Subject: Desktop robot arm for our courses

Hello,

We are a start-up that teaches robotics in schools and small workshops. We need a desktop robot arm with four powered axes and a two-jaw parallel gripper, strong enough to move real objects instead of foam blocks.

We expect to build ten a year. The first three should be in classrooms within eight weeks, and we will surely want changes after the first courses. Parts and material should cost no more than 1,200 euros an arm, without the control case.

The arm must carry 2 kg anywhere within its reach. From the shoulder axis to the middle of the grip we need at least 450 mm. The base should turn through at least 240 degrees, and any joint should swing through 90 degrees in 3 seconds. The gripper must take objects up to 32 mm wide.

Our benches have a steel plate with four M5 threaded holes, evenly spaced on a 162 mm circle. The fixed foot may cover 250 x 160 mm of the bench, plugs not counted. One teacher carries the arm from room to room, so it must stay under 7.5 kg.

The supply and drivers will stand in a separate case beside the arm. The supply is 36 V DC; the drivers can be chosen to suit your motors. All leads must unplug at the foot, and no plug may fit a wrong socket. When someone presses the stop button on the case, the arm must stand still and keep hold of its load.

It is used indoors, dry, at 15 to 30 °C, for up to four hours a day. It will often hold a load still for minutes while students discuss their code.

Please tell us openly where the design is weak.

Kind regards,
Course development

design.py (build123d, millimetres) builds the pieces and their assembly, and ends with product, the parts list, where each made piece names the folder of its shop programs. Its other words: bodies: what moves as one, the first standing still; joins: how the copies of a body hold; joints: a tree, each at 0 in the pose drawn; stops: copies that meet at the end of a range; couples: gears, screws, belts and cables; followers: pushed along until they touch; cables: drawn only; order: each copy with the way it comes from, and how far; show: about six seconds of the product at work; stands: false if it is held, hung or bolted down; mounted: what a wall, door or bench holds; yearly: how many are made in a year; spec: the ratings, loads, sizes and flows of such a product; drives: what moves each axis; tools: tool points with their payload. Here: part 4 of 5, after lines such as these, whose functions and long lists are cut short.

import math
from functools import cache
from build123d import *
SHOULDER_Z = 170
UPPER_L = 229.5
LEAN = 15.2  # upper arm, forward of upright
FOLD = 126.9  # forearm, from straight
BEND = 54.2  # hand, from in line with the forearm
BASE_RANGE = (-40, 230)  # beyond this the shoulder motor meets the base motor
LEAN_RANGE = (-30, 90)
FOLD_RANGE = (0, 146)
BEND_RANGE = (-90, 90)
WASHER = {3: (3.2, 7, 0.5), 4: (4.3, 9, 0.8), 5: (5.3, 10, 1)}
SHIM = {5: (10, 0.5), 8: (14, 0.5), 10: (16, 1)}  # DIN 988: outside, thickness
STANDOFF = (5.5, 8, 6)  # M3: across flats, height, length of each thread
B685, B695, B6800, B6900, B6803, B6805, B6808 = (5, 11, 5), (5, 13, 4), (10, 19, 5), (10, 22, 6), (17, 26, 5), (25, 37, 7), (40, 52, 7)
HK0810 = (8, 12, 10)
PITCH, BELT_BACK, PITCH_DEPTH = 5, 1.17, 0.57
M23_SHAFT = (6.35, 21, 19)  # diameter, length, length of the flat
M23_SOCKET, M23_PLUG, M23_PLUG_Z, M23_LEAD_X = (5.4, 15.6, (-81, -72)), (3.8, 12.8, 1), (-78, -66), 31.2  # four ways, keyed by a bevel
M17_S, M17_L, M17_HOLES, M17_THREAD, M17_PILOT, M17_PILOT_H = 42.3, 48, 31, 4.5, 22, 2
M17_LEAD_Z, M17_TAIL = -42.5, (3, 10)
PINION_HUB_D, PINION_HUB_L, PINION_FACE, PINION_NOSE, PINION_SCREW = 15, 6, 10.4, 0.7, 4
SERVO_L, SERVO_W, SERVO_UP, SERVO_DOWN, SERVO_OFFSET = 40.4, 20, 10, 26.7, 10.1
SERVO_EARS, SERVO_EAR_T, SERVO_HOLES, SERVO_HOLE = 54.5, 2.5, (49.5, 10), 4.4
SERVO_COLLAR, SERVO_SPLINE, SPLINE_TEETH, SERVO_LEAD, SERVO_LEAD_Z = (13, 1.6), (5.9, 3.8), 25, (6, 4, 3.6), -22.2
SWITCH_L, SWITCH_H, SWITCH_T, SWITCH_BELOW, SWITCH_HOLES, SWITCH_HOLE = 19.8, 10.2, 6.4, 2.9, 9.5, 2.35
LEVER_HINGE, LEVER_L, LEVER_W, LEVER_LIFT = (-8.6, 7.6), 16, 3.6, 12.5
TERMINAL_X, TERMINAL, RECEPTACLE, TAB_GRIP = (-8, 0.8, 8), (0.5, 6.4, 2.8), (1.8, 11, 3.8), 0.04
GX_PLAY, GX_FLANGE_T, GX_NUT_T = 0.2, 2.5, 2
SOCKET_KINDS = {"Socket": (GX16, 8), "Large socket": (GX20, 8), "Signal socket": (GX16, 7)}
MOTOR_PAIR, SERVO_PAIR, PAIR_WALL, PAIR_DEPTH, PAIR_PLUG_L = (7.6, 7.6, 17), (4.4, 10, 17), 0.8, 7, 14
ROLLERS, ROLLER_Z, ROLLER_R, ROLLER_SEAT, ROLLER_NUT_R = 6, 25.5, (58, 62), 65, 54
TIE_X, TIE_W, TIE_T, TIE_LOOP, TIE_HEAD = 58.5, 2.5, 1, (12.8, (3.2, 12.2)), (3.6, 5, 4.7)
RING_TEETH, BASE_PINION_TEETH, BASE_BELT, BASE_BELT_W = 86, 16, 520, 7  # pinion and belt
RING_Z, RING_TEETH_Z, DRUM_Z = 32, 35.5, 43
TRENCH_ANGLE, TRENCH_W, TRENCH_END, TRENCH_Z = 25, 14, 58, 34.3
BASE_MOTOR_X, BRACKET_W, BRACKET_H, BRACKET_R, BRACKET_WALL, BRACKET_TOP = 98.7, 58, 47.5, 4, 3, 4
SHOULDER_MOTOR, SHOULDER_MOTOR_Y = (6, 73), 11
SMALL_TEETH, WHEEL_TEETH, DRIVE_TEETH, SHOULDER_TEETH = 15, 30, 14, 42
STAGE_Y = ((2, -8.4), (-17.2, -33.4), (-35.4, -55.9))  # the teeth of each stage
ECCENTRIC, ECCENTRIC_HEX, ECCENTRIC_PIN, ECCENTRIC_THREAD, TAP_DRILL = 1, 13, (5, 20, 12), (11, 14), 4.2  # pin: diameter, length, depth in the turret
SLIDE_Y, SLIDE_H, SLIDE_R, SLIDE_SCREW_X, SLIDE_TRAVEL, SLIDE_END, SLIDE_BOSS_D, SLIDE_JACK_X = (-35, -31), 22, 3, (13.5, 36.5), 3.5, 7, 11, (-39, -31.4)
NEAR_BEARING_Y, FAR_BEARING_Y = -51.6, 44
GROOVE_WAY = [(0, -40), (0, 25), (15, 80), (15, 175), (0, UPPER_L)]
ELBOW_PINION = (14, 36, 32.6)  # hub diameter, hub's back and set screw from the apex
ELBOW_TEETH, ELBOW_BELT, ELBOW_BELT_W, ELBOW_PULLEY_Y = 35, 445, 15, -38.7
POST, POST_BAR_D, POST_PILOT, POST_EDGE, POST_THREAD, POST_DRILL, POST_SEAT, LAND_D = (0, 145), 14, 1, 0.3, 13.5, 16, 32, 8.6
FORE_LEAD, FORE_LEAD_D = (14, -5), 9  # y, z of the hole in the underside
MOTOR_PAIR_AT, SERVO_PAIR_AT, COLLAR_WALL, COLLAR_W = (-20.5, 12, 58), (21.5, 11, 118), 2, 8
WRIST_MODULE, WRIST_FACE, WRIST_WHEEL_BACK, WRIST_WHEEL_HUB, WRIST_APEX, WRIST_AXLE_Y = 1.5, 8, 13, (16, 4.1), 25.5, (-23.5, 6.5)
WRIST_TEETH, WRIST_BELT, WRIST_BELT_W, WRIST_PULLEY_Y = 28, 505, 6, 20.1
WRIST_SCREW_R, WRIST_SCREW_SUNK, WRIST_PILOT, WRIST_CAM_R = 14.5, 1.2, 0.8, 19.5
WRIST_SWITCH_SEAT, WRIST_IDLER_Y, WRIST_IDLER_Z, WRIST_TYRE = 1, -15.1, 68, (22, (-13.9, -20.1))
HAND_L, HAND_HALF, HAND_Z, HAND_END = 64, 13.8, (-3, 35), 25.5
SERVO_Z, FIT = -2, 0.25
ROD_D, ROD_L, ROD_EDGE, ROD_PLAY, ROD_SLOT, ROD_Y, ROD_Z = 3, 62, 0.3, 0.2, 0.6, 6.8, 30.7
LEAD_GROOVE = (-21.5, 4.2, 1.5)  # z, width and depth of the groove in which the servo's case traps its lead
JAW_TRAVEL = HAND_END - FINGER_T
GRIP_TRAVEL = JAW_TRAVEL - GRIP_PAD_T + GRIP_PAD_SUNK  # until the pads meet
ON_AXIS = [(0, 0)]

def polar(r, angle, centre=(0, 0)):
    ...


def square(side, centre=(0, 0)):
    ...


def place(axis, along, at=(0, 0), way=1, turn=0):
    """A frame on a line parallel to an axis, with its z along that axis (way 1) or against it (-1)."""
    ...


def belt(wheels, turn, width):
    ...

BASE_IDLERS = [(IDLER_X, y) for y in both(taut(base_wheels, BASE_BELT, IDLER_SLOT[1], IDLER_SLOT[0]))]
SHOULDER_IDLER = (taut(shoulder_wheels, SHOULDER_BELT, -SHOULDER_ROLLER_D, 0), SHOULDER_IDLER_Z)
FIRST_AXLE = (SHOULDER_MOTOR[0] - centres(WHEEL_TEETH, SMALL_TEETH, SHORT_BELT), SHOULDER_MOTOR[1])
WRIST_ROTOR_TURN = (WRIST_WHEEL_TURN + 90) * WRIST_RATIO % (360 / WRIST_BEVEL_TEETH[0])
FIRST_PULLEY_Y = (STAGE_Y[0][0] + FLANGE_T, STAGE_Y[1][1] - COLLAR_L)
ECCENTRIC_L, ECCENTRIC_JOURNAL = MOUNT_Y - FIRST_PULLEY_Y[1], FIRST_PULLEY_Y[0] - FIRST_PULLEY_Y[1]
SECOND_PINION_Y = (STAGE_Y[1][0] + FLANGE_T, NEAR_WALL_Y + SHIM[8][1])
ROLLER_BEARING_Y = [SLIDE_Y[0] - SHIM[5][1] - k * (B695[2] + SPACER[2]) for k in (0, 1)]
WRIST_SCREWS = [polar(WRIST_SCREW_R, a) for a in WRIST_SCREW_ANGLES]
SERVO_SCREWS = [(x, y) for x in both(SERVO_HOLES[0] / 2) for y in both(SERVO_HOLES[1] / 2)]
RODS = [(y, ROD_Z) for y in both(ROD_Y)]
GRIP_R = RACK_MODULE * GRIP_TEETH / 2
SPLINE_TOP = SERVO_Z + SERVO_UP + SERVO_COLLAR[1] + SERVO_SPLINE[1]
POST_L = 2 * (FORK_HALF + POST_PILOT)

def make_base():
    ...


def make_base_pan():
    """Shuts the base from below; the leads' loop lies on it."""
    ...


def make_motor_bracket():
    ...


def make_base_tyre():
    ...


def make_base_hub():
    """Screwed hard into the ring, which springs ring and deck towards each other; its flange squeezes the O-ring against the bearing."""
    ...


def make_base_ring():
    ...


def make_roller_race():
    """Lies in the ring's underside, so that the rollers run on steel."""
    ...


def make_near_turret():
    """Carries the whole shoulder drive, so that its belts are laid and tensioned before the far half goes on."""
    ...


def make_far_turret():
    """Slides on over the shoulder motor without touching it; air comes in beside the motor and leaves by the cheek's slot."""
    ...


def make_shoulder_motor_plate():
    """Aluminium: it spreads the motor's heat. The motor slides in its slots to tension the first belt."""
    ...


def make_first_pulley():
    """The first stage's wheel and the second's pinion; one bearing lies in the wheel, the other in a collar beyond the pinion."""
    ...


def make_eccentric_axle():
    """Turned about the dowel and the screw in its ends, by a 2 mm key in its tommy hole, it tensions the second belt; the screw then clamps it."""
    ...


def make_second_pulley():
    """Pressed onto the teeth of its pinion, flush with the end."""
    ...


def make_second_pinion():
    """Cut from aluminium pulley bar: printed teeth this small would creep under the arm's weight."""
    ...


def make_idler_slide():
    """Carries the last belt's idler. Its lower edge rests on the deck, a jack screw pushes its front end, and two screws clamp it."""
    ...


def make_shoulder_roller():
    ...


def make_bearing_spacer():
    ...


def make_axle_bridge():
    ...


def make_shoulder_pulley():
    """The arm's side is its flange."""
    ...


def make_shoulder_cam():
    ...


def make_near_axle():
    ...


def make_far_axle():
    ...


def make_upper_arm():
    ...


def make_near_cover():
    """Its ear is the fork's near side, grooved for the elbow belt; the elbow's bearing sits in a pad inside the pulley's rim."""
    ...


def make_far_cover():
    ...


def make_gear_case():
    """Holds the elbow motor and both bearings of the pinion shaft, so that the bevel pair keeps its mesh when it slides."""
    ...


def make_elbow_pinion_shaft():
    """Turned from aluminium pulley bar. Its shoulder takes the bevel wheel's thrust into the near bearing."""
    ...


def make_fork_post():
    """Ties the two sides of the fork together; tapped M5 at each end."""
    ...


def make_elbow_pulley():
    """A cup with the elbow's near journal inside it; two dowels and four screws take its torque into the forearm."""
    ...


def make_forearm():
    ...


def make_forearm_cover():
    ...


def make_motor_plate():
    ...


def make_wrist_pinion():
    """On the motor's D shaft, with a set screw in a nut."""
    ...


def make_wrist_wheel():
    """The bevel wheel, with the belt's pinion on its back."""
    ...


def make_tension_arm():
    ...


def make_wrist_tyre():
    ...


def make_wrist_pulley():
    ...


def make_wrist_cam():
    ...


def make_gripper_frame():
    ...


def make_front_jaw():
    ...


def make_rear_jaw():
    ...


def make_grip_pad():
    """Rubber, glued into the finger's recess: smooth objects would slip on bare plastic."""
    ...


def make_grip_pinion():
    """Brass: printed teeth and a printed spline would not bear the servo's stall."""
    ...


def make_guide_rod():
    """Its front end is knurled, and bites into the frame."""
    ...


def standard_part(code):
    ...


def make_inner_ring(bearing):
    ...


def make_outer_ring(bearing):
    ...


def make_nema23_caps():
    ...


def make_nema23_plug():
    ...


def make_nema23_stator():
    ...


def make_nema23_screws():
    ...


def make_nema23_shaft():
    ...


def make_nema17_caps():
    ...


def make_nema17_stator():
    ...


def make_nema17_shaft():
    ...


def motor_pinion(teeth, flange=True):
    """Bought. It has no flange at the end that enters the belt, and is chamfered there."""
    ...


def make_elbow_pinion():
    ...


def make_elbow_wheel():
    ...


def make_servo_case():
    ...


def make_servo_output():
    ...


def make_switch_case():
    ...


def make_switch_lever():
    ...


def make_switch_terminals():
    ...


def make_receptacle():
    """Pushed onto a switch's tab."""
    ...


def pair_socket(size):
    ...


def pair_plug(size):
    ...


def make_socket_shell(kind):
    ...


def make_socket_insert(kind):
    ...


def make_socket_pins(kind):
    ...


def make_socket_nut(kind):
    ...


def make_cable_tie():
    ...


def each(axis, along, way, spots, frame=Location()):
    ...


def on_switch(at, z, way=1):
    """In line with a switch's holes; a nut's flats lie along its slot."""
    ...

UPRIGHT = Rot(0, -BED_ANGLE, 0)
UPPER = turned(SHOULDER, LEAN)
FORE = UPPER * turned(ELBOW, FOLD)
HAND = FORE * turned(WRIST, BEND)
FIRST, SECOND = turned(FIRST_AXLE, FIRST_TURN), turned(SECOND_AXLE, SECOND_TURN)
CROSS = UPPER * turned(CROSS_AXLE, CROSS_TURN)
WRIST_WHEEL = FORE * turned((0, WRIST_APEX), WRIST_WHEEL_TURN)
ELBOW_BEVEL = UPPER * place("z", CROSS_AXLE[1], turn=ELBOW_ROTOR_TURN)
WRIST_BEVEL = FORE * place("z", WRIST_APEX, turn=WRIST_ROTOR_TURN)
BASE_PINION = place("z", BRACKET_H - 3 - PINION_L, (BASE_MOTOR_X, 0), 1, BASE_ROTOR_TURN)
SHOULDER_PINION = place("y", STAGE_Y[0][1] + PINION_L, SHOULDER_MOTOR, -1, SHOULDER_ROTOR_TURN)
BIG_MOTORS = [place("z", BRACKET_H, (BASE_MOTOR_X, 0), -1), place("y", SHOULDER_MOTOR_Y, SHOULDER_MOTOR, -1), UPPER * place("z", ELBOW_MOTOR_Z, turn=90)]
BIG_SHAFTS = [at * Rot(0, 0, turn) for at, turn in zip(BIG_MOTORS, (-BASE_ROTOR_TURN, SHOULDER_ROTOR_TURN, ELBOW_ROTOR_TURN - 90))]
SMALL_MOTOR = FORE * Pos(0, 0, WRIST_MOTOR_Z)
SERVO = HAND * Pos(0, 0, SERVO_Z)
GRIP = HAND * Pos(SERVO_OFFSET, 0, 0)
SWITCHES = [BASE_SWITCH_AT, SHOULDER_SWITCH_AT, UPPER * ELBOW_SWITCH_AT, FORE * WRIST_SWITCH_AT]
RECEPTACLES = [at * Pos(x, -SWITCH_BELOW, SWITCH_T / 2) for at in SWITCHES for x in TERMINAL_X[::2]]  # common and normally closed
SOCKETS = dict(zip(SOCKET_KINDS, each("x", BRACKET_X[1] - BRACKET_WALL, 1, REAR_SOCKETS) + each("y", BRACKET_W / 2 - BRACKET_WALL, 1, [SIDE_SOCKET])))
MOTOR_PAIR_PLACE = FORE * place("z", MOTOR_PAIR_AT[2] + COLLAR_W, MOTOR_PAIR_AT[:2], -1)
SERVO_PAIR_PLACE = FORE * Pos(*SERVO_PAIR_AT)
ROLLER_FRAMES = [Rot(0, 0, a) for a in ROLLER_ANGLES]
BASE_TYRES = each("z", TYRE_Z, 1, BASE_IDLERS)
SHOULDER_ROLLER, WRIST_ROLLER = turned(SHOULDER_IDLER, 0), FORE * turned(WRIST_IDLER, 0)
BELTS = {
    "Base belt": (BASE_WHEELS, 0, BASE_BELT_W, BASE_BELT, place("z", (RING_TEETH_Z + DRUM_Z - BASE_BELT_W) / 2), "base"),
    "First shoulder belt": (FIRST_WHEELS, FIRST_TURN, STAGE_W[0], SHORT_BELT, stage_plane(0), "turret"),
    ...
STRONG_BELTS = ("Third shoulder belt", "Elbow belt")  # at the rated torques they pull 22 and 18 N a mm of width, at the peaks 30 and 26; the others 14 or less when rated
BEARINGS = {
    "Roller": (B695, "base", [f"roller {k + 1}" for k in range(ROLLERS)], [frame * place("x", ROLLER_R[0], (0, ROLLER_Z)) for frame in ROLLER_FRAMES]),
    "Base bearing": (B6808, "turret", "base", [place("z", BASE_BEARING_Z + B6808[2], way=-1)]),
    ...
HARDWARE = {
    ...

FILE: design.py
    "Wrist switch nut": ("ISO4032 M2", "forearm", on_switch(SWITCHES[3], SWITCH_T)),
    "Wrist hub insert": ("INSERT M3x3", "hand", [at for way in (-1, 1) for at in each("y", way * HAND_HALF, way, WRIST_SCREWS, HAND)]),
    "Wrist hub screw": ("ISO10642 M3x8", "hand", [at for way in (-1, 1) for at in each("y", way * (WRIST_PULLEY_Y - WRIST_SCREW_SUNK), way, WRIST_SCREWS, HAND)]),
    "Servo insert": ("INSERT M3x4", "hand", each("z", SERVO_EAR_T, -1, SERVO_SCREWS, SERVO)),
    "Servo screw": ("ISO7380 M3x6", "hand", each("z", 0, -1, SERVO_SCREWS, SERVO)),
    "Grip pinion washer": ("ISO7089 M3", "grip pinion", each("z", SPLINE_TOP, 1, ON_AXIS, GRIP)),
    "Grip pinion screw": ("ISO7380 M3x5", "grip pinion", each("z", SPLINE_TOP + WASHER[3][2], 1, ON_AXIS, GRIP)),
}


def hardware(name):
    code, _, places = HARDWARE[name]
    return [at * standard_part(code) for at in places]


def inner_rings(name):
    return [at * make_inner_ring(BEARINGS[name][0]) for at in BEARINGS[name][3]]

def outer_rings(name):
    return [at * make_outer_ring(BEARINGS[name][0]) for at in BEARINGS[name][3]]


def fitted_belt(name):
    wheels, turn, width, _, at, _ = BELTS[name]
    return at * belt(wheels, turn, width)


def copies(part, places):
    return [at * part for at in places]


if __name__ == "__main__":
    assembly = Compound(children=[
        make_base(),  # Base-1
        make_base_pan(),  # Base pan-1
        make_motor_bracket(),  # Motor bracket-1
        *copies(make_base_tyre(), BASE_TYRES),  # Base tyre
        make_base_hub(),  # Base hub-1
        make_base_ring(),  # Base ring-1
        Pos(0, 0, RING_Z) * make_roller_race(),  # Roller race-1
        make_near_turret(),  # Near turret half-1
        make_far_turret(),  # Far turret half-1
        place("y", SHOULDER_MOTOR_Y, way=-1) * make_shoulder_motor_plate(),  # Shoulder motor plate-1
        FIRST * make_first_pulley(),  # First pulley-1
        place("y", FIRST_PULLEY_Y[1], FIRST_AXLE) * make_eccentric_axle(),  # Eccentric axle-1
        SECOND * make_second_pulley(),  # Second pulley-1
        SECOND * place("y", SECOND_PINION_Y[0], way=-1) * make_second_pinion(),  # Second pinion-1
        make_axle_bridge(),  # Axle bridge-1
        place("y", SLIDE_Y[1], way=-1) * make_idler_slide(),  # Idler slide-1
        SHOULDER_ROLLER * make_shoulder_roller(),  # Shoulder roller-1
        SHOULDER_ROLLER * place("y", ROLLER_BEARING_Y[1]) * make_bearing_spacer(),  # Bearing spacer-1
        UPPER * make_shoulder_pulley(),  # Shoulder pulley-1
        UPPER * make_shoulder_cam(),  # Shoulder cam-1
        UPPER * place("y", NEAR_BEARING_Y - B6805[2]) * make_near_axle(),  # Near axle-1
        UPPER * place("y", FAR_BEARING_Y + B6805[2], way=-1) * make_far_axle(),  # Far axle-1
        UPPER * UPRIGHT * make_upper_arm(),  # Upper arm-1
        UPPER * UPRIGHT * make_near_cover(),  # Near cover-1
        UPPER * UPRIGHT * make_far_cover(),  # Far cover-1
        UPPER * make_gear_case(),  # Gear case-1
        CROSS * place("y", ELBOW_PULLEY_Y) * make_elbow_pinion_shaft(),  # Elbow pinion shaft-1
        UPPER * place("y", -POST_L / 2, POST) * make_fork_post(),  # Fork post-1
        FORE * make_elbow_pulley(),  # Elbow pulley-1
        FORE * UPRIGHT * make_forearm(),  # Forearm-1
        FORE * UPRIGHT * make_forearm_cover(),  # Forearm cover-1
        SMALL_MOTOR * make_motor_plate(),  # Motor plate-1
        WRIST_BEVEL * make_wrist_pinion(),  # Wrist bevel pinion-1
        WRIST_WHEEL * make_wrist_wheel(),  # Wrist bevel wheel-1
        FORE * make_tension_arm(),  # Tension arm-1
        WRIST_ROLLER * make_wrist_tyre(),  # Wrist tyre-1
        HAND * make_wrist_pulley(),  # Wrist pulley-1
        HAND * make_wrist_cam(),  # Wrist cam-1
        HAND * make_gripper_frame(),  # Gripper frame-1
        HAND * make_front_jaw(),  # Front jaw-1
        HAND * make_rear_jaw(),  # Rear jaw-1
        GRIP * make_grip_pinion(),  # Grip pinion-1
        *copies(make_guide_rod(), each("x", -ROD_L / 2, 1, RODS, HAND)),  # Guide rod
        *copies(make_grip_pad(), [HAND, HAND * Rot(0, 0, 180)]),  # Grip pad
        *copies(make_nema23_caps(), BIG_MOTORS),  # Large stepper caps
        *copies(make_nema23_stator(), BIG_MOTORS),  # Large stepper stator
        *copies(make_nema23_screws(), BIG_MOTORS),  # Large stepper screws
        *copies(make_nema23_plug(), BIG_MOTORS),  # Large stepper plug
        *copies(make_nema23_shaft(), BIG_SHAFTS),  # Large stepper shaft
        SMALL_MOTOR * make_nema17_caps(),  # Small stepper caps-1
        SMALL_MOTOR * make_nema17_stator(),  # Small stepper stator-1
        SMALL_MOTOR * Rot(0, 0, WRIST_ROTOR_TURN) * make_nema17_shaft(),  # Small stepper shaft-1
        BASE_PINION * motor_pinion(BASE_PINION_TEETH, flange=False),  # Base pinion-1
        SHOULDER_PINION * motor_pinion(SMALL_TEETH),  # Shoulder pinion-1
        ELBOW_BEVEL * make_elbow_pinion(),  # Elbow bevel pinion-1
        CROSS * place("y", 0, way=-1) * make_elbow_wheel(),  # Elbow bevel wheel-1
        SERVO * make_servo_case(),  # Servo case-1
        SERVO * Pos(SERVO_OFFSET, 0, 0) * make_servo_output(),  # Servo output-1
        *copies(make_switch_case(), SWITCHES),  # Home switch case
        *copies(make_switch_lever(), SWITCHES),  # Home switch lever
        *copies(make_switch_terminals(), SWITCHES),  # Home switch terminals
        *copies(make_receptacle(), RECEPTACLES),  # Receptacle
        MOTOR_PAIR_PLACE * pair_socket(MOTOR_PAIR),  # Wrist motor socket-1
        MOTOR_PAIR_PLACE * pair_plug(MOTOR_PAIR),  # Wrist motor plug-1
        SERVO_PAIR_PLACE * pair_socket(SERVO_PAIR),  # Servo socket-1
        SERVO_PAIR_PLACE * pair_plug(SERVO_PAIR),  # Servo plug-1
        SOCKETS["Socket"] * make_socket_shell("Socket"),  # Socket shell-1
        SOCKETS["Socket"] * make_socket_insert("Socket"),  # Socket insert-1
        SOCKETS["Socket"] * make_socket_pins("Socket"),  # Socket pins-1
        SOCKETS["Socket"] * make_socket_nut("Socket"),  # Socket nut-1
        SOCKETS["Large socket"] * make_socket_shell("Large socket"),  # Large socket shell-1
        SOCKETS["Large socket"] * make_socket_insert("Large socket"),  # Large socket insert-1
        SOCKETS["Large socket"] * make_socket_pins("Large socket"),  # Large socket pins-1
        SOCKETS["Large socket"] * make_socket_nut("Large socket"),  # Large socket nut-1
        SOCKETS["Signal socket"] * make_socket_shell("Signal socket"),  # Signal socket shell-1
        SOCKETS["Signal socket"] * make_socket_insert("Signal socket"),  # Signal socket insert-1
        SOCKETS["Signal socket"] * make_socket_pins("Signal socket"),  # Signal socket pins-1
        SOCKETS["Signal socket"] * make_socket_nut("Signal socket"),  # Signal socket nut-1
        Pos(TIE_X, 0, 0) * make_cable_tie(),  # Cable tie-1
        fitted_belt("Base belt"),  # Base belt-1
        fitted_belt("First shoulder belt"),  # First shoulder belt-1
        fitted_belt("Second shoulder belt"),  # Second shoulder belt-1
        fitted_belt("Third shoulder belt"),  # Third shoulder belt-1
        fitted_belt("Elbow belt"),  # Elbow belt-1
        fitted_belt("Wrist belt"),  # Wrist belt-1
        *inner_rings("Roller"),  # Roller inner
        *outer_rings("Roller"),  # Roller outer
        *inner_rings("Base bearing"),  # Base bearing inner
        *outer_rings("Base bearing"),  # Base bearing outer
        *inner_rings("Base idler"),  # Base idler inner
        *outer_rings("Base idler"),  # Base idler outer
        *inner_rings("Shoulder bearing"),  # Shoulder bearing inner
        *outer_rings("Shoulder bearing"),  # Shoulder bearing outer
        *inner_rings("Shoulder idler"),  # Shoulder idler inner
        *outer_rings("Shoulder idler"),  # Shoulder idler outer
        *inner_rings("First pulley bearing"),  # First pulley bearing inner
        *outer_rings("First pulley bearing"),  # First pulley bearing outer
        *inner_rings("Second pulley bearing"),  # Second pulley bearing inner
        *outer_rings("Second pulley bearing"),  # Second pulley bearing outer
        *inner_rings("Elbow wheel bearing"),  # Elbow wheel bearing inner
        *outer_rings("Elbow wheel bearing"),  # Elbow wheel bearing outer
        *inner_rings("Near elbow bearing"),  # Near elbow bearing inner
        *outer_rings("Near elbow bearing"),  # Near elbow bearing outer
        *inner_rings("Far elbow bearing"),  # Far elbow bearing inner
        *outer_rings("Far elbow bearing"),  # Far elbow bearing outer
        *inner_rings("Wrist wheel bearing"),  # Wrist wheel bearing inner
        *outer_rings("Wrist wheel bearing"),  # Wrist wheel bearing outer
        *inner_rings("Wrist idler"),  # Wrist idler inner
        *outer_rings("Wrist idler"),  # Wrist idler outer
        *inner_rings("Wrist bearing"),  # Wrist bearing inner
        *outer_rings("Wrist bearing"),  # Wrist bearing outer
        *hardware("Roller nut"),  # Roller nut
        *hardware("Roller screw"),  # Roller screw
        *hardware("Bracket insert"),  # Bracket insert
        *hardware("Bracket screw"),  # Bracket screw
        *hardware("Pan insert"),  # Pan insert
        *hardware("Pan screw"),  # Pan screw
        *hardware("Base switch nut"),  # Base switch nut
        *hardware("Base switch screw"),  # Base switch screw
        *hardware("Base motor insert"),  # Base motor insert
        *hardware("Base motor washer"),  # Base motor washer
        *hardware("Base motor screw"),  # Base motor screw
        *hardware("Base pinion screw"),  # Base pinion screw
        *hardware("Base idler screw"),  # Base idler screw
        *hardware("Base idler washer"),  # Base idler washer
        *hardware("Base idler nut"),  # Base idler nut
        *hardware("Base jack insert"),  # Base jack insert
        *hardware("Base jack screw"),  # Base jack screw
        *hardware("Hub O-ring"),  # Hub O-ring
        *hardware("Hub insert"),  # Hub insert
        *hardware("Hub screw"),  # Hub screw
        *hardware("Turret insert"),  # Turret insert
        *hardware("Turret screw"),  # Turret screw
        *hardware("Seam insert"),  # Seam insert
        *hardware("Seam screw"),  # Seam screw
        *hardware("Seam dowel"),  # Seam dowel
        *hardware("Eccentric dowel"),  # Eccentric dowel
        *hardware("Eccentric screw"),  # Eccentric screw
        *hardware("Second pulley axle"),  # Second pulley axle
        *hardware("Second pulley shim"),  # Second pulley shim
        *hardware("Bridge insert"),  # Bridge insert
        *hardware("Bridge screw"),  # Bridge screw
        *hardware("Shoulder idler shim"),  # Shoulder idler shim
        *hardware("Shoulder idler screw"),  # Shoulder idler screw
        *hardware("Slide insert"),  # Slide insert
        *hardware("Slide screw"),  # Slide screw
        *hardware("Shoulder jack insert"),  # Shoulder jack insert
        *hardware("Shoulder jack screw"),  # Shoulder jack screw
        *hardware("Shoulder switch screw"),  # Shoulder switch screw
        *hardware("Shoulder switch nut"),  # Shoulder switch nut
        *hardware("Standoff insert"),  # Standoff insert
        *hardware("Standoff"),  # Standoff
        *hardware("Standoff screw"),  # Standoff screw
        *hardware("Shoulder motor screw"),  # Shoulder motor screw
        *hardware("Shoulder motor nut"),  # Shoulder motor nut
        *hardware("Shoulder pinion screw"),  # Shoulder pinion screw
        *hardware("Shoulder pulley insert"),  # Shoulder pulley insert
        *hardware("Shoulder pulley screw"),  # Shoulder pulley screw
        *hardware("Shoulder cam insert"),  # Shoulder cam insert
        *hardware("Shoulder cam screw"),  # Shoulder cam screw
        *hardware("Near edge insert"),  # Near edge insert
        *hardware("Near edge screw"),  # Near edge screw
        *hardware("Far edge insert"),  # Far edge insert
        *hardware("Far edge screw"),  # Far edge screw
        *hardware("Tab insert"),  # Tab insert
        *hardware("Tab screw"),  # Tab screw
        *hardware("Gear case insert"),  # Gear case insert
        *hardware("Gear case screw"),  # Gear case screw
        *hardware("Elbow jack insert"),  # Elbow jack insert
        *hardware("Elbow jack screw"),  # Elbow jack screw
        *hardware("Elbow motor insert"),  # Elbow motor insert
        *hardware("Elbow motor screw"),  # Elbow motor screw
        *hardware("Elbow pinion screw"),  # Elbow pinion screw
        *hardware("Elbow wheel shim"),  # Elbow wheel shim
        *hardware("Elbow wheel pin"),  # Elbow wheel pin
        *hardware("Post screw"),  # Post screw
        *hardware("Elbow switch nut"),  # Elbow switch nut
        *hardware("Elbow switch screw"),  # Elbow switch screw
        *hardware("Elbow pulley dowel"),  # Elbow pulley dowel
        *hardware("Elbow pulley insert"),  # Elbow pulley insert
        *hardware("Elbow pulley screw"),  # Elbow pulley screw
        *hardware("Forearm cover insert"),  # Forearm cover insert
        *hardware("Forearm cover screw"),  # Forearm cover screw
        *hardware("Wrist motor screw"),  # Wrist motor screw
        *hardware("Wrist pinion nut"),  # Wrist pinion nut
        *hardware("Wrist pinion screw"),  # Wrist pinion screw
        *hardware("Wrist wheel axle"),  # Wrist wheel axle
        *hardware("Tension pivot insert"),  # Tension pivot insert
        *hardware("Tension pivot screw"),  # Tension pivot screw
        *hardware("Tension insert"),  # Tension insert
        *hardware("Tension screw"),  # Tension screw
        *hardware("Wrist switch screw"),  # Wrist switch screw
        *hardware("Wrist switch nut"),  # Wrist switch nut
        *hardware("Wrist hub insert"),  # Wrist hub insert
        *hardware("Wrist hub screw"),  # Wrist hub screw
        *hardware("Servo insert"),  # Servo insert
        *hardware("Servo screw"),  # Servo screw
        *hardware("Grip pinion washer"),  # Grip pinion washer
        *hardware("Grip pinion screw"),  # Grip pinion screw
    ])


# ================================================================ the product
PITCH_AXIS, NEAR, FAR, UP, DOWN = [0, -1, 0], [0, -1, 0], [0, 1, 0], [0, 0, 1], [0, 0, -1]


def point(frame, x=0, y=0, z=0):
    return [round(v, 3) for v in (frame * Pos(x, y, z)).position]


def way(frame, x=0, y=0, z=1):
    return [round(v, 5) for v in (frame * Pos(x, y, z)).position - frame.position]


def numbered(name, places):
    return [f"{name}-{k + 1}" for k in range(len(places))]


def unit(name, parts, k=1):
    return [f"{name} {part}-{k}" for part in parts]


def large_stepper(k):
    return unit("Large stepper", ("caps", "stator", "screws", "plug"), k)


def switch(k):
    return unit("Home switch", ("case", "terminals"), k)


def receptacles(k):
    return [f"Receptacle-{2 * k - 1}", f"Receptacle-{2 * k}"]


def socket(kind):
    return unit(kind, ("shell", "insert", "pins"))


def plug_pair(name):
    return unit(name, ("socket", "plug"))


SMALL_STEPPER = unit("Small stepper", ("caps", "stator"))
PRINTED = ["Base", "Base pan", "Base tyre", "Base hub", "Base ring", "First pulley", "Second pulley", "Axle bridge", "Shoulder roller", "Shoulder pulley",
           "Shoulder cam", "Upper arm", "Near cover", "Far cover", "Elbow pulley", "Forearm", "Forearm cover", "Wrist bevel wheel", "Tension arm",
           "Wrist tyre", "Wrist pulley", "Wrist cam", "Gripper frame", "Front jaw", "Rear jaw"]
PRINTED_WARM = ["Motor bracket", "Near turret half", "Far turret half", "Gear case", "Motor plate", "Wrist bevel pinion"]  # they carry or enclose a motor
TURNED = ["Near axle", "Far axle", "Fork post", "Bearing spacer", "Second pinion", "Elbow pinion shaft"]
BEARING_NAMES = {B685: "BEARING 685", B695: "BEARING 695", B6800: "BEARING 6800", B6900: "BEARING 6900", B6803: "BEARING 6803", B6805: "BEARING 6805"}


def made(name, material, finish):
    return {"folder": name.lower().replace(" ", "_"), "material": material, "finish": finish}


def bought(name, **parts):
    """The parts of one unit, each with its material, finish, grams and threads."""
    return {part.replace("_", " "): {"bought": name, **dict(zip(("material", "finish", "grams", "threads"), data))} for part, data in parts.items()}


def thread(d, pitch, start, end, male=False):
    return {"male": male, "d": d, "pitch": pitch, "from": list(start), "to": list(end)}


def bearing_pieces(name, bearing):
    if bearing in BEARING_NAMES:
        return {f"{name} {ring}": {"bought": BEARING_NAMES[bearing]} for ring in ("inner", "outer")}
    sold_as, grams = {HK0810: ("needle bearing HK0810, drawn cup, 8 x 12 x 10, 3.7 kN", (1.35, 1.65)), B6808: ("deep groove ball bearing 6808, open, 40 x 52 x 7, 3.4 kN", (16.8, 15.1))}[bearing]
    return {f"{name} {ring}": {"bought": sold_as, "material": "bearing steel", "finish": "ground steel", "grams": g} for ring, g in zip(("inner", "outer"), grams)}


def hardware_piece(code):
    family, size = code.split()
    if family == "ISO8734":
        d, length = map(int, size.split("x"))
        return {"bought": f"hardened dowel pin {d} m6 x {length}, steel, ISO 8734", "material": "bearing steel 100Cr6", "finish": "ground steel", "grams": round(0.00617 * d * d * length, 1)}
    if family == "DIN988":
        d, (outside, thick) = int(size), SHIM[int(size)]
        return {"bought": f"shim ring {d} x {outside} x {thick}, steel, DIN 988", "material": "steel", "finish": "steel", "grams": round(0.00617 * (outside**2 - d**2) * thick, 2)}
    if family == "ISO8752":
        return {"bought": "slotted spring pin ISO 8752 3 x 20, heavy duty, 6.32 kN", "material": "spring steel", "finish": "blackened steel", "grams": 0.66, "flexible": True}
    if family == "SPACER":
        _, high, long = STANDOFF
        return {"bought": "male-female hexagon standoff M3 x 8 + 6, 5.5 across flats, brass", "material": "brass", "finish": "brass", "grams": 1.78,
                "threads": [thread(3, 0.5, (0, 0, -0.75), (0, 0, -long), True), thread(3, 0.5, (0, 0, high), (0, 0, high - long))]}
    return {"bought": code} if family in ("INSERT", "ISO2338", "ORING") else {"bought": code, "finish": "zinc steel"}


def socket_pieces(kind):
    (d, front, *_), count = SOCKET_KINDS[kind]
    volts, grams = {16: (125, (9.6, 1.2, 0.9, 1.4)), 20: (250, (14.9, 2.4, 2.2, 2.4))}[d]
    parts = bought(f"GX{d} panel socket, keyed, {count} pins, {volts} V, 5 A", shell=("zinc alloy, nickel plated", "nickel", grams[0], [thread(d, 1, (0, 0, 0), (0, 0, front), True)]),
                   insert=("phenolic", "black plastic", grams[1]), pins=("brass, silver plated", "brass", grams[2]),
                   nut=("brass, nickel plated", "nickel", grams[3], [thread(d, 1, (0, 0, BRACKET_WALL), (0, 0, BRACKET_WALL + GX_NUT_T))]))
    return {f"{kind} {part}": entry for part, entry in parts.items()}


def belt_piece(name):
    _, _, width, length, *_ = BELTS[name]
    grade = ", high-power grade, 30 N a mm of width" if name in STRONG_BELTS else ""
    return {"bought": f"timing belt HTD 5M, {width} wide, endless, {length} long, {length // PITCH} teeth{grade}", "material": "rubber", "finish": "black rubber", "flexible": True,
            "grams": round(0.0038 * width * length, 1)}


def set_screw_thread(hub_d, z):
    return [thread(PINION_SCREW, 0.7, (M23_SHAFT[0] / 2, 0, z), (hub_d / 2, 0, z))]


PIECES = {
    **{name: made(name, "PETG", "#8c8c8a plastic") for name in PRINTED},
    **{name: made(name, "ASA", "#8c8c8a plastic") for name in PRINTED_WARM},
    **{name: made(name, "aluminium 6061-T6", "aluminium") for name in TURNED},
    "Shoulder motor plate": made("Shoulder motor plate", "aluminium 5052-H32", "aluminium"),
    "Idler slide": made("Idler slide", "stainless steel 304", "stainless steel"),
    "Eccentric axle": made("Eccentric axle", "free-cutting steel 11SMnPb30", "steel"),
    "Guide rod": made("Guide rod", "stainless steel 303", "stainless steel"),
    "Roller race": made("Roller race", "stainless spring steel 301", "stainless steel"),
    "Grip pinion": made("Grip pinion", "brass C360", "brass"),
    **bought("NEMA 23 stepper motor, 57 x 82, D shaft 6.35, 2.4 N m, 4 A, with a keyed plug-in lead", Large_stepper_caps=("die-cast aluminium", "#3c3c3c paint", 165),
             Large_stepper_stator=("laminated steel", "black paint", 1020), Large_stepper_screws=("steel", "zinc steel", 6), Large_stepper_plug=("pa66", "black plastic", 1),
             Large_stepper_shaft=("stainless steel 303", "ground steel", 8)),
    **bought("NEMA 17 stepper motor, 42 x 48, D shaft 5, 0.55 N m, 2 A", Small_stepper_caps=("die-cast aluminium", "#b4b6d2 paint", 53, [thread(3, 0.5, (x, y, 0), (x, y, -M17_THREAD)) for x, y in square(M17_HOLES)]),
             Small_stepper_stator=("laminated steel", "black paint", 313), Small_stepper_shaft=("stainless steel 303", "ground steel", 4)),
    **bought("timing pulley HTD 5M, 16 teeth, 9 mm belt, no flange, bore 6.35", Base_pinion=("aluminium 6061", "aluminium", 13, set_screw_thread(PINION_HUB_D, PINION_HUB_L / 2))),
    **bought("timing pulley HTD 5M, 15 teeth, 9 mm belt, one flange, bore 6.35", Shoulder_pinion=("aluminium 6061", "aluminium", 13, set_screw_thread(PINION_HUB_D, PINION_HUB_L / 2))),
    **bought("straight bevel pinion, module 1, 16 teeth, for 56, steel C45, bore 6.35", Elbow_bevel_pinion=("steel C45", "blackened steel", 17, set_screw_thread(ELBOW_PINION[0], -ELBOW_PINION[2]))),
    **bought("straight bevel wheel, module 1, 56 teeth, for 16, steel C45, bore 10, with a cross hole", Elbow_bevel_wheel=("steel C45", "blackened steel", 90)),
    **bought("digital servo of standard size, 40 x 20, 60 g, metal gears, 180 deg, 2.4 N m, 6.8 V", Servo_case=("pa6, glass-filled", "#d4bce0 plastic", 58.8),
             Servo_output=("brass", "brass", 1.2, [thread(3, 0.5, (0, 0, SPLINE_TOP - SERVO_Z), (0, 0, SERVO_UP))])),
    **bought("subminiature microswitch with lever, roller, 20 x 10, 5 A, 2.8 mm tabs", Home_switch_case=("pbt", "black plastic", 1.3),
             Home_switch_lever=("stainless steel 301", "stainless steel", 0.25), Home_switch_terminals=("brass", "silver-plated", 0.28)),
    **bought("push-on receptacle for a 2.8 x 0.5 tab, crimped", Receptacle=("brass", "tin-plated", 0.3)),
    **bought("wire-to-wire connector pair, 4 ways, 3 mm pitch, keyed and latching, 5 A", Wrist_motor_socket=("pa66", "black plastic", 1), Wrist_motor_plug=("pa66", "black plastic", 0.7)),
    **bought("servo connector pair, 3 ways, 2.54 mm pitch, keyed, 3 A", Servo_socket=("pa66", "black plastic", 0.7), Servo_plug=("pa66", "black plastic", 0.5)),
    **{piece: entry for kind in SOCKET_KINDS for piece, entry in socket_pieces(kind).items()},
    "Cable tie": {"bought": "cable tie 2.5 x 100, nylon, 80 N", "material": "pa66", "finish": "natural white nylon", "grams": 0.3, "flexible": True},
    **bought("nitrile rubber pad, 60 Shore A, 3 thick, cut to outline", Grip_pad=("rubber", "black rubber", 1.8)),
    **{name: belt_piece(name) for name in BELTS},
    **{piece: entry for name, (bearing, *_) in BEARINGS.items() for piece, entry in bearing_pieces(name, bearing).items()},
    **{name: hardware_piece(code) for name, (code, _, _) in HARDWARE.items()},
}
PIECES["Fork post"]["threads"] = [thread(5, 0.8, (0, 0, 0), (0, 0, POST_THREAD)), thread(5, 0.8, (0, 0, POST_L), (0, 0, POST_L - POST_THREAD))]
PIECES["Eccentric axle"]["threads"] = [thread(5, 0.8, (0, ECCENTRIC, ECCENTRIC_L), (0, ECCENTRIC, ECCENTRIC_L - ECCENTRIC_THREAD[0]))]
PIECES["Idler slide"]["threads"] = [thread(5, 0.8, (*SHOULDER_IDLER, SLIDE_Y[1] - SLIDE_Y[0]), (*SHOULDER_IDLER, 0))]

BODIES = {
    "base": ["Base-1", "Base pan-1", "Motor bracket-1", *large_stepper(1), *switch(1), *receptacles(1), "Cable tie-1", *[part for kind in SOCKETS for part in (*socket(kind), f"{kind} nut-1")]],
    "turret": ["Base hub-1", "Base ring-1", "Roller race-1", "Near turret half-1", "Far turret half-1", "Shoulder motor plate-1", "Eccentric axle-1", "Axle bridge-1", "Idler slide-1",
               "Bearing spacer-1", *large_stepper(2), *switch(2), *receptacles(2)],
    "upper arm": ["Upper arm-1", "Near cover-1", "Far cover-1", "Shoulder pulley-1", "Shoulder cam-1", "Near axle-1", "Far axle-1", "Gear case-1", "Fork post-1", *large_stepper(3),
                  *switch(3), *receptacles(3)],
    "forearm": ["Forearm-1", "Forearm cover-1", "Elbow pulley-1", "Motor plate-1", "Tension arm-1", *SMALL_STEPPER, *switch(4), *receptacles(4), *plug_pair("Wrist motor"), *plug_pair("Servo")],
    "hand": ["Gripper frame-1", "Wrist pulley-1", "Wrist cam-1", "Servo case-1", "Guide rod-1", "Guide rod-2"],
    "grip pinion": ["Grip pinion-1", "Servo output-1"],
    "front jaw": ["Front jaw-1", "Grip pad-1"],
    "rear jaw": ["Rear jaw-1", "Grip pad-2"],
    "base rotor": ["Large stepper shaft-1", "Base pinion-1"],
    "base tyre 1": ["Base tyre-1"],
    "base tyre 2": ["Base tyre-2"],
    "shoulder rotor": ["Large stepper shaft-2", "Shoulder pinion-1"],
    "first pulley": ["First pulley-1"],
    "second pulley": ["Second pulley-1", "Second pinion-1"],
    "shoulder roller": ["Shoulder roller-1"],
    "elbow rotor": ["Large stepper shaft-3", "Elbow bevel pinion-1"],
    "elbow wheel": ["Elbow bevel wheel-1", "Elbow pinion shaft-1"],
    "wrist rotor": ["Small stepper shaft-1", "Wrist bevel pinion-1"],
    "wrist wheel": ["Wrist bevel wheel-1"],
    "wrist tyre": ["Wrist tyre-1"],
}


def hinge(name, on, moves, frame, axis=PITCH_AXIS, span=None, pose=0):
    limits = {"range": [round(end - pose, 2) for end in span]} if span else {}
    return {"name": name, "type": "hinge", "on": on, "moves": moves, "at": point(frame), "axis": axis, **limits}


def wheel(name, on, frame, axis=PITCH_AXIS):
    return hinge(name, on, name, frame, axis)


GRIP_RATIO = math.radians(GRIP_R)  # jaw travel for a degree of the servo
JOINTS = [
    hinge("base", "base", "turret", Pos(0, 0, RING_Z), UP, BASE_RANGE),
    hinge("shoulder", "turret", "upper arm", UPPER, span=LEAN_RANGE, pose=LEAN),
    hinge("elbow", "upper arm", "forearm", FORE, span=FOLD_RANGE, pose=FOLD),
    hinge("wrist", "forearm", "hand", HAND, span=BEND_RANGE, pose=BEND),
    hinge("grip", "hand", "grip pinion", GRIP * Pos(0, 0, SPLINE_TOP), way(HAND), (0, round(GRIP_TRAVEL / GRIP_RATIO))),
    *[{"name": jaw_name, "type": "slide", "on": "hand", "moves": jaw_name, "at": point(HAND, hand * JAW_TRAVEL, 0, ROD_Z), "axis": way(HAND, -hand, 0, 0), "range": [0, GRIP_TRAVEL]}
      for jaw_name, hand in (("front jaw", 1), ("rear jaw", -1))],
    wheel("base rotor", "base", BIG_MOTORS[0], UP),
    *[wheel(f"base tyre {k}", "base", at, UP) for k, at in enumerate(BASE_TYRES, 1)],
    *[wheel(f"roller {k}", "base", at * Pos(0, 0, B695[2] / 2), way(at)) for k, at in enumerate(BEARINGS["Roller"][3], 1)],
    wheel("shoulder rotor", "turret", BIG_MOTORS[1]),
    wheel("first pulley", "turret", FIRST),
    wheel("second pulley", "turret", SECOND * Pos(0, STAGE_Y[1][1], 0)),
    wheel("shoulder roller", "turret", SHOULDER_ROLLER * Pos(0, ROLLER_BEARING_Y[1], 0)),
    wheel("elbow rotor", "upper arm", BIG_MOTORS[2], way(UPPER)),
    wheel("elbow wheel", "upper arm", CROSS),
    wheel("wrist rotor", "forearm", SMALL_MOTOR, way(FORE)),
    wheel("wrist wheel", "forearm", WRIST_WHEEL),
    wheel("wrist tyre", "forearm", WRIST_ROLLER * Pos(0, WRIST_IDLER_Y - B695[2] / 2, 0)),
]
HOME_CAMS = {"base": "Base hub-1", "turret": "Shoulder cam-1", "upper arm": "Forearm cover-1", "forearm": "Wrist cam-1"}
FOLLOWERS = []
for k, (at, (link, cam)) in enumerate(zip(SWITCHES, HOME_CAMS.items()), 1):
    BODIES[f"lever {k}"] = [f"Home switch lever-{k}"]
    JOINTS.append(hinge(f"lever {k}", link, f"lever {k}", at * Pos(*LEVER_HINGE, SWITCH_T / 2), way(at, z=-1), (0, LEVER_LIFT)))
    FOLLOWERS.append({"joint": f"lever {k}", "between": [f"Home switch lever-{k}", cam], "toward": -1})
for name, (*_, link) in BELTS.items():
    BODIES[link].append(f"{name}-1")
for name, (_, body, places) in HARDWARE.items():
    BODIES[body] += numbered(name, places)
for name, (_, inner, outer, places) in BEARINGS.items():
    BODIES[inner] += numbered(f"{name} inner", places)
    for ring, body in zip(numbered(f"{name} outer", places), outer if isinstance(outer, list) else [outer] * len(places)):
        BODIES.setdefault(body, []).append(ring)

# what is pressed in, and into what, copy by copy
PRESSED = {
    "Base bearing outer": ["Base-1"],
    "Base idler outer": ["Base tyre-1"] * 2 + ["Base tyre-2"] * 2,
    "Shoulder bearing outer": ["Near turret half-1", "Far turret half-1"],
    "Shoulder idler outer": ["Shoulder roller-1"] * 2,
    "First pulley bearing outer": ["First pulley-1"] * 2,
    "Second pulley bearing outer": ["Second pinion-1"] * 2,
    "Second pinion": ["Second pulley-1"],
    "Elbow wheel bearing outer": ["Gear case-1"] * 2,
    "Near elbow bearing outer": ["Near cover-1"],
    "Far elbow bearing outer": ["Forearm cover-1"],
    "Wrist wheel bearing outer": ["Wrist bevel wheel-1"] * 2,
    "Wrist bearing outer": ["Wrist pulley-1", "Wrist cam-1"],
    "Wrist idler inner": ["Tension arm-1"],
    "Wrist idler outer": ["Wrist tyre-1"],
    "Eccentric dowel": ["Near turret half-1"],
    "Second pulley axle": ["Near turret half-1"],
    "Seam dowel": ["Near turret half-1"] * 2,
    "Near axle": ["Shoulder pulley-1"],
    "Far axle": ["Shoulder cam-1"],
    "Elbow wheel pin": ["Elbow pinion shaft-1"],
    "Elbow pulley dowel": ["Forearm-1"] * 2,
    "Wrist wheel axle": ["Forearm-1"],
    "Wrist motor socket": ["Forearm-1"],
    "Servo socket": ["Forearm-1"],
    "Receptacle": [f"Home switch terminals-{k // 2 + 1}" for k in range(len(RECEPTACLES))],
    "Guide rod": ["Gripper frame-1"] * 2,
    "Grip pad": ["Front jaw-1", "Rear jaw-1"],  # and glued
    "Turret insert": ["Far turret half-1"] * 2 + ["Near turret half-1"] * 2,
}
INSERTS = {
    "Base-1": ("Bracket", "Pan"),
    "Motor bracket-1": ("Base motor", "Base jack"),
    "Base ring-1": ("Hub",),
    "Near turret half-1": ("Seam", "Bridge", "Slide", "Shoulder jack", "Standoff"),
    "Upper arm-1": ("Near edge", "Far edge"),
    "Gear case-1": ("Gear case", "Elbow jack", "Elbow motor"),
    "Near cover-1": ("Shoulder pulley", "Tab"),
    "Far cover-1": ("Shoulder cam",),
    "Forearm-1": ("Elbow pulley", "Forearm cover", "Tension pivot", "Tension"),
    "Gripper frame-1": ("Wrist hub", "Servo"),
}
PRESSED |= {f"{name} insert": [into] * len(HARDWARE[f"{name} insert"][2]) for into, names in INSERTS.items() for name in names}


def belt_couple(follows, drive, follower, driver, belt_name):
    return {"follows": follows, "drive": drive, "between": [f"{follower}-1", f"{driver}-1"], "belt": f"{belt_name}-1"}


def put(names, comes_from=UP, travel=60):
    return {"put": [names] if isinstance(names, str) else names, "from": comes_from, "travel": travel}


def lead_in(names, *moves):
    return {"put": [names] if isinstance(names, str) else names, "path": [[round(v * length, 3) for v in heading] for heading, length in moves]}


def fit(name, travel=60, only=None, then=None):
    """A step for each direction from which the copies of a standard part go in."""
    steps = {}
    for k, at in enumerate(HARDWARE[name][2], 1):
        if not only or k in only:
            steps.setdefault(tuple(way(at)), []).append(f"{name}-{k}")
    return [lead_in(names, (heading, travel), then) if then else put(names, list(heading), travel) for heading, names in steps.items()]


def rings(name, k):
    return unit(name, ("inner", "outer"), k)


def fit_bearings(name, only=None, travel=60):
    return [put(rings(name, k), way(at), travel) for k, at in enumerate(BEARINGS[name][3], 1) if not only or k in only]


def fit_belt(name):
    return {"put": [f"{name}-1"], "in_place": "wound"}


def fit_switch(k):
    return put(f"@switch {k}", way(SWITCHES[k - 1]))


def group(name, *steps):
    return {"group": name, "steps": [step for entry in steps for step in (entry if isinstance(entry, list) else [entry])]}


def with_bearings(name, copy, bearing, only=None):
    return group(name, put(copy), fit_bearings(bearing, only))


# Each link's leads are laid into its open side before its cover goes on. The belts are tensioned, and the switches set, while their screws lie open.
# The base belt goes into the bracket before the idlers: folded to pass between them, it would crimp.
# The first pulley goes in before its dowel and axle: its collar passes the second belt only while it is free to lie nearer the second pulley.
ORDER = [
    *[group(f"switch {k}", put([*switch(k), f"Home switch lever-{k}"]), put(receptacles(k), way(at, 0, -1, 0), 20)) for k, at in enumerate(SWITCHES, 1)],
    group("hand",
          put("Gripper frame-1"), fit("Servo insert"), fit("Wrist hub insert"),
          put(["Servo case-1", "Servo output-1"], way(HAND, z=-1)), fit("Servo screw"),
          lead_in("Front jaw-1", (way(HAND, -1, 0, 0), 7), (way(HAND), 40)), put("Rear jaw-1", way(HAND)),
          put("Grip pinion-1", way(HAND)), fit("Grip pinion washer"), fit("Grip pinion screw"), put(["Guide rod-1", "Guide rod-2"], way(HAND, 1, 0, 0), 80),
          [lead_in(f"Grip pad-{k}", (way(HAND, x, 0, 0), 4), (way(HAND), 60)) for k, x in ((1, -1), (2, 1))],
          put("Wrist pulley-1", NEAR), put("Wrist cam-1", FAR), fit("Wrist hub screw"), fit_bearings("Wrist bearing")),
    with_bearings("wrist wheel", "Wrist bevel wheel-1", "Wrist wheel bearing"),
    group("wrist pinion", put("Wrist bevel pinion-1"), put("Wrist pinion nut-1", way(FORE, z=-1))),
    group("wrist motor",
          put([*SMALL_STEPPER, "Small stepper shaft-1"]), put("Motor plate-1", way(FORE)), fit("Wrist motor screw"), put("@wrist pinion", way(FORE)), fit("Wrist pinion screw")),
    with_bearings("wrist tyre", "Wrist tyre-1", "Wrist idler"),
    group("tension arm", put("Tension arm-1"), put("@wrist tyre", NEAR)),
    group("forearm cover", put("Forearm cover-1"), fit_bearings("Far elbow bearing"), fit_switch(4), fit("Wrist switch screw"), fit("Wrist switch nut")),
    group("forearm",
          put("Forearm-1"), fit("Forearm cover insert"), fit("Elbow pulley insert"), fit("Tension pivot insert"), fit("Tension insert", 12, then=(FAR, 60)),
          fit("Elbow pulley dowel"), fit("Wrist wheel axle"), fit_belt("Wrist belt"), put("@wrist wheel", FAR), put("@wrist motor", FAR), put("@hand", FAR),
          put("@tension arm", FAR), fit("Tension screw"), fit("Tension pivot screw"),
          [lead_in(plug_pair(name), (way(at), COLLAR_W + 2), (FAR, 60)) for name, at in (("Wrist motor", MOTOR_PAIR_PLACE), ("Servo", SERVO_PAIR_PLACE))],
          put("@forearm cover", FAR), fit("Forearm cover screw"), put("Elbow pulley-1", NEAR), fit("Elbow pulley screw")),
    group("elbow motor", put([*large_stepper(3), "Large stepper shaft-3"]), put("Elbow bevel pinion-1", way(UPPER)), fit("Elbow pinion screw")),
    group("gear case",
          put("Gear case-1"), fit("Gear case insert"), fit("Elbow jack insert"), fit("Elbow motor insert"), fit("Elbow jack screw"), fit_bearings("Elbow wheel bearing"),
          put("@elbow motor", way(UPPER, z=-1)), fit("Elbow motor screw", 100),
          put("Elbow pinion shaft-1", NEAR, 80), fit("Elbow wheel shim"), put("Elbow bevel wheel-1", FAR), fit("Elbow wheel pin")),
    group("near cover", put("Near cover-1"), fit("Tab insert"), fit("Shoulder pulley insert"), fit_bearings("Near elbow bearing")),
    group("far cover", put("Far cover-1"), fit("Shoulder cam insert"), put("Shoulder cam-1", FAR), put("Far axle-1", FAR), fit("Shoulder cam screw")),
    group("arm",
          put("Upper arm-1"), fit("Near edge insert"), fit("Far edge insert"), fit("Elbow switch nut"), lead_in("@switch 3", (NEAR, 8), (way(UPPER), 12), (NEAR, 70)), fit("Elbow switch screw", 80),
          put("@gear case", NEAR, 80), fit("Gear case screw"), put("@forearm", NEAR, 80), put("@far cover", FAR), fit("Far edge screw"),
          put("Fork post-1", NEAR, 80), fit("Post screw", only=[1]), fit_belt("Elbow belt"),
          put("@near cover", NEAR), fit("Post screw", only=[2]), fit("Near edge screw"), fit("Tab screw"),
          put("Shoulder pulley-1", NEAR), put("Near axle-1", NEAR), fit("Shoulder pulley screw")),
    with_bearings("first pulley", "First pulley-1", "First pulley bearing"),
    group("second pulley", put("Second pinion-1"), fit_bearings("Second pulley bearing"), put("Second pulley-1", FAR)),
    group("shoulder roller", put("Shoulder roller-1"), fit_bearings("Shoulder idler", [1]), put("Bearing spacer-1", NEAR), fit_bearings("Shoulder idler", [2])),
    group("idler slide", put("Idler slide-1"), fit("Shoulder idler shim"), put("@shoulder roller", NEAR), fit("Shoulder idler screw")),
    group("shoulder motor",
          put([*large_stepper(2), "Large stepper shaft-2"]), put("Shoulder pinion-1", NEAR), fit("Shoulder pinion screw"),
          put("Shoulder motor plate-1", NEAR), fit("Shoulder motor screw", 100), fit("Shoulder motor nut")),
    group("far half",
          put("Far turret half-1"), fit("Turret insert", only=[1, 2]), fit_bearings("Shoulder bearing", [2]), fit_switch(2), fit("Shoulder switch screw"), fit("Shoulder switch nut")),

    group("turret",
          put("Near turret half-1"), fit("Turret insert", only=[3, 4]), fit("Seam insert"), fit("Seam dowel"), fit("Bridge insert"), fit("Slide insert"), fit("Standoff insert"),
          fit("Shoulder jack insert", 12, then=(FAR, 60)), fit_bearings("Shoulder bearing", [1]), fit("Second pulley axle", 80),
          fit("Second pulley shim", 80, only=[1]), fit_belt("Third shoulder belt"), put("@second pulley", FAR, 80), fit("Second pulley shim", only=[2]),
          put("@idler slide", FAR, 80), fit("Slide screw"), put("@arm", FAR, 120), fit("Shoulder jack screw"),
          fit_belt("Second shoulder belt"), put("Axle bridge-1", FAR), fit("Bridge screw"),
          lead_in("@first pulley", ([1, 0, 0], 4.5), (FAR, 80)), fit("Eccentric dowel", 80), put("Eccentric axle-1", FAR, 80), fit("Standoff"),
          fit_belt("First shoulder belt"), put("@shoulder motor", FAR, 100), fit("Standoff screw", 100), fit("Eccentric screw", 100),
          put("@far half", FAR, 120), fit("Seam screw", 80)),
    group("base motor", put([*large_stepper(1), "Large stepper shaft-1"]), put("Base pinion-1", DOWN), fit("Base pinion screw")),
    *[with_bearings(f"base tyre {k}", f"Base tyre-{k}", "Base idler", [2 * k - 1, 2 * k]) for k in (1, 2)],
    group("bracket",
          put("Motor bracket-1"), fit("Base motor insert"), fit("Base jack insert"), fit_belt("Base belt"), put(numbered("Base idler washer", BASE_IDLERS), [-1, 0, 0], 40),
          [put(f"@base tyre {k}", [-1, 0, 0], 40) for k in (1, 2)], fit("Base idler nut"), fit("Base idler screw")),
    group("ring", put("Base ring-1"), fit("Hub insert")),
    group("hub", put("Base hub-1"), fit("Hub O-ring")),
    *group("base",
           put("Base-1"), put(numbered("Roller nut", ROLLER_FRAMES)), fit("Bracket insert"), fit("Pan insert"), fit_bearings("Base bearing"),
           [put(rings("Roller", k + 1)) for k in range(ROLLERS)], fit("Roller screw"), fit("Base switch nut"), fit_switch(1), fit("Base switch screw"),
           put("@bracket", [1, 0, 0]), fit("Bracket screw", 16, then=(DOWN, 40)), put("Roller race-1"), put("@ring"), put("@hub", DOWN), fit("Hub screw"),
           put("@base motor"), fit("Base motor washer", 100), fit("Base motor screw", 100), fit("Base jack screw"),
           put("@turret"), fit("Turret screw"),
           [lead_in(socket(kind), (way(at, z=-1), 17), (DOWN, 40)) for kind, at in SOCKETS.items()], [put(f"{kind} nut-1", way(at)) for kind, at in SOCKETS.items()],
           {"put": ["Cable tie-1"], "in_place": "tied"}, put("Base pan-1", DOWN), fit("Pan screw"))["steps"],
]


# ---------------------------------------------------------------- leads
FRAMES = {"base": Location(), "turret": Location(), "upper arm": UPPER, "forearm": FORE, "hand": HAND}
FLOOR_RUN_Z, TRENCH_RUN_Z, RISER_R, CHEEK_RUN_Y, GROOVE_RUN_Y, FORE_RUN_Y = 6.5, 38.8, 51, 56.2, 31.7, 14.2
MOTOR_TIER, SIGNAL_TIER = -1.3, 2.1  # the leads lie side by side in two tiers
LOOP = [(42, 0, 0), (42, 46, 29), (-44, 46, 44), (-44, -38, 38), (29, -38, 24), (29, 0, 0)]  # corners and their radii, once round the hub


def corner(link, x, y, z, frame=None, r=0):
    return link, ((frame or FRAMES[link]) * Pos(x, y, z)).position, r


def cable(d, *corners):
    """Straight runs between corners, each rounded to three diameters or more."""
    headings = [(b[1] - a[1]).normalized() for a, b in zip(corners, corners[1:])]
    through = [(*corners[0][:2], headings[0])]
    for (link, at, r), before, after in zip(corners[1:], headings, headings[1:]):
        back = max(r, 3.05 * d) * math.tan(math.radians(before.get_angle(after)) / 2)
        through += [(link, at - before * back, before), (link, at + after * back, after)] if back > 1 else [(link, at, (before + after).normalized())]
    through.append((*corners[-1][:2], headings[-1]))
    return {"d": d, "finish": "black rubber", "through": [[link, [round(v, 2) for v in at], [round(v, 4) for v in heading]] for link, at, heading in through]}


def from_socket(kind, x, y, straight):
    _, _, back, *_, cup, _ = SOCKET_KINDS[kind][0]
    return [corner("base", x, y, -back - cup - z, SOCKETS[kind]) for z in (0, straight)]


def at_switch(k, link, beside=0, behind=0):
    """Measured from the end of the normally closed tab's receptacle."""
    return corner(link, beside, -RECEPTACLE[1] - behind, 0, RECEPTACLES[2 * k - 1])


def at_motor(k, link, before=0):
    return corner(link, M23_LEAD_X, 0, M23_PLUG_Z[1] + before, BIG_MOTORS[k - 1])


def at_pair(at, size, plug=False, before=0):
    return corner("forearm", 0, 0, size[2] - PAIR_DEPTH + PAIR_PLUG_L + before if plug else -before, at)


def up_the_turret(lane, tier):
    """Through the gate, once round the hub and in at its window, through the ring's trench, and up beside the shoulder motor."""
    trench, z = Rot(0, 0, TRENCH_ANGLE), FLOOR_RUN_Z + tier
    loop = [corner("base", x + math.copysign(1, x) * lane, y + math.copysign(1, y) * lane, z, r=r and r + lane) for x, y, r in LOOP]
    return [corner("base", 80, lane, z), *loop, corner("base", tier, lane, z),
            *[corner("turret", r + tier, lane, z, trench) for r, z in ((0, TRENCH_RUN_Z - tier), (RISER_R, TRENCH_RUN_Z - tier), (RISER_R, 60 - 0.5 * lane))]]


def into_the_cheek(lane, tier):
    return [*up_the_turret(lane, tier), corner("turret", 59 + tier, 0, 100 - 1.3 * lane, Rot(0, 0, 48))]


def through_the_shoulder(track, depth=0, lift=0):
    """In a free bow up the far cheek, and through the hollow axle."""
    return [corner("turret", 6 + track, CHEEK_RUN_Y - depth, 117 + track), corner("turret", track - 12, CHEEK_RUN_Y, 138), corner("turret", track, CHEEK_RUN_Y, SHOULDER_Z + lift)]


def along_the_groove(track, bends):
    return [corner("upper arm", x + track, GROOVE_RUN_Y, z) for x, z in [(0, 0), *GROOVE_WAY[1 : 1 + bends]]]


def through_the_elbow(track, lane, slant=0):
    """Through the hollow stub, and behind the motor plate's tongue past the wrist's gears."""
    x, z = polar(slant, 90 + FOLD, (track, UPPER_L))
    return [corner("upper arm", track, GROOVE_RUN_Y, UPPER_L - slant / 4), corner("forearm", x, FORE_RUN_Y, z, UPPER), corner("forearm", lane, FORE_RUN_Y, WRIST_APEX)]


GROMMET = (SERVO_L / 2 + SERVO_LEAD[0], 0, SERVO_Z + SERVO_LEAD_Z)
GROOVE_LEAD = (SERVO_W / 2 + FIT + LEAD_GROOVE[2] / 2, LEAD_GROOVE[0])

# The controller, drivers and supplies stand in a case of their own; all leads end at three unlike GX sockets of 5 A a pin.
# 36 V, 26 A: two 480 W supplies in parallel through diodes, fused; it feeds the four stepper drivers.
# 6.8 V, 4 A: a converter on the 36 V rail, for the servo. 3.3 V: the controller's own, for the switches and the servo's pulse.
# On the case's stop button the controller ramps the motors down; half a second later a delayed relay cuts the step lines of all four drivers. Holding current and the servo's rail stay on: the arm stands, and keeps its load.
# If the mains fails, relays in the case drop out and short the windings of the shoulder and elbow motors, which then let the arm down slowly.
# GX16 socket, pins 1-4: base motor, from a 5.6 A driver set to 3.1 A rms, 4 x 0.5 mm2. Pins 5-8: wrist motor, from a 4.2 A driver set to 1.4 A, 4 x 0.25 mm2.
# GX20 socket, pins 1-4: shoulder motor, 3.1 A; pins 5-8: elbow motor, 2.3 A; each from a 5.6 A driver, 4 x 0.5 mm2.
# At rest the drivers drop to 70 %, which still holds the payload.
# Signal socket, pins 1-4: the four home switches, normally closed, 2 x 0.14 mm2 each, to pulled-up inputs; pin 5: ground, for them and the servo.
# At shoulder and elbow the leads are laid untwisted at mid-range, and lie free from the ring's trench to the forearm's plugs.
CABLES = [
    # base motor
    cable(4, at_motor(1, "base"), at_motor(1, "base", 76), corner("base", 114.8, -2, 28.5), corner("base", 114.8, -11.5, 19.6)),
    # shoulder motor
    cable(4, *from_socket("Large socket", -4, -3.5, 5), *up_the_turret(4, MOTOR_TIER), at_motor(2, "turret", 45), at_motor(2, "turret")),
    # elbow motor
    cable(4, *from_socket("Large socket", -5.5, 0.5, 5), *into_the_cheek(-0.2, MOTOR_TIER), *through_the_shoulder(0.7, 4, 3), corner("upper arm", 0, M23_LEAD_X, 3), at_motor(3, "upper arm")),
    # wrist motor: to its plug in the forearm, and on from there
    cable(3, *from_socket("Socket", 2, -3, 5), *into_the_cheek(-4, MOTOR_TIER), *through_the_shoulder(4.3, 1), *along_the_groove(4.3, 3), *through_the_elbow(1.4, 9.5, 3.5),
          corner("forearm", 9.5, FORE_RUN_Y, 86), at_pair(MOTOR_PAIR_PLACE, MOTOR_PAIR, before=20), at_pair(MOTOR_PAIR_PLACE, MOTOR_PAIR)),
    cable(3, at_pair(MOTOR_PAIR_PLACE, MOTOR_PAIR, True), at_pair(MOTOR_PAIR_PLACE, MOTOR_PAIR, True, 12), corner("forearm", -14, FORE_LEAD[0], 14), corner("forearm", -14, *FORE_LEAD),
          corner("forearm", -41, *FORE_LEAD), *[corner("forearm", x, 0, M17_LEAD_Z, SMALL_MOTOR) for x in (-41, -M17_S / 2 - M17_TAIL[1])]),
    # servo: to its plug, and on from there with a loop for the wrist's swing
    cable(1.3, *from_socket("Signal socket", 3, -2, 8), *into_the_cheek(0, SIGNAL_TIER), *through_the_shoulder(-2.2), *along_the_groove(-2.2, 3), *through_the_elbow(-2, 14.5),
          corner("forearm", 14.5, FORE_RUN_Y, 103), at_pair(SERVO_PAIR_PLACE, SERVO_PAIR, before=7), at_pair(SERVO_PAIR_PLACE, SERVO_PAIR)),
    cable(1.3, at_pair(SERVO_PAIR_PLACE, SERVO_PAIR, True), at_pair(SERVO_PAIR_PLACE, SERVO_PAIR, True, 8),
          *[corner("forearm", x, 6, z) for x, z in ((-14, 152), (-14, 166), (12, 174))], corner("hand", 0, GROOVE_LEAD[0], -33), corner("hand", 0, *GROOVE_LEAD),
          corner("hand", GROMMET[0] + 4.2, *GROOVE_LEAD), corner("hand", GROMMET[0] + 4.2, *GROMMET[1:]), corner("hand", *GROMMET)),
    # home switches: base, shoulder, elbow, wrist
    cable(1.3, *from_socket("Signal socket", -3.6, -1, 5), *[corner("base", x, 5, FLOOR_RUN_Z + SIGNAL_TIER) for x in (80, 50)], corner("base", 44, 27, 12.5), corner("base", 22, 56, 13),
          at_switch(1, "base", 0, 5.6), at_switch(1, "base")),
    cable(1.3, *from_socket("Signal socket", 3, 2.4, 16), *into_the_cheek(-4.6, SIGNAL_TIER), at_switch(2, "turret", 0, 6), at_switch(2, "turret")),
    cable(1.3, *from_socket("Signal socket", -1.6, 3.4, 13), *into_the_cheek(-2.4, SIGNAL_TIER), *through_the_shoulder(-6.9), *along_the_groove(-6.9, 2),
          corner("upper arm", 8.1, GROOVE_RUN_Y, 106), at_switch(3, "upper arm", 0, 16), at_switch(3, "upper arm")),
    cable(1.3, *from_socket("Signal socket", 0, 0, 6), *into_the_cheek(2.4, SIGNAL_TIER), *through_the_shoulder(-4), *along_the_groove(-4, 3), *through_the_elbow(-3.4, 12.3),
          corner("forearm", 12.3, FORE_RUN_Y, 110), at_switch(4, "forearm", 0, 15), at_switch(4, "forearm")),
]

product = {
    "name": "Printed desktop robot arm with parallel gripper",
    "yearly": 10,
    "pieces": PIECES,
    "bodies": BODIES,
    "joins": [[f"{name}-{k}", into, "press"] for name, seats in PRESSED.items() for k, into in enumerate(seats, 1)] + [["Cable tie-1", "Base-1", "tie"]],
    "joints": JOINTS,
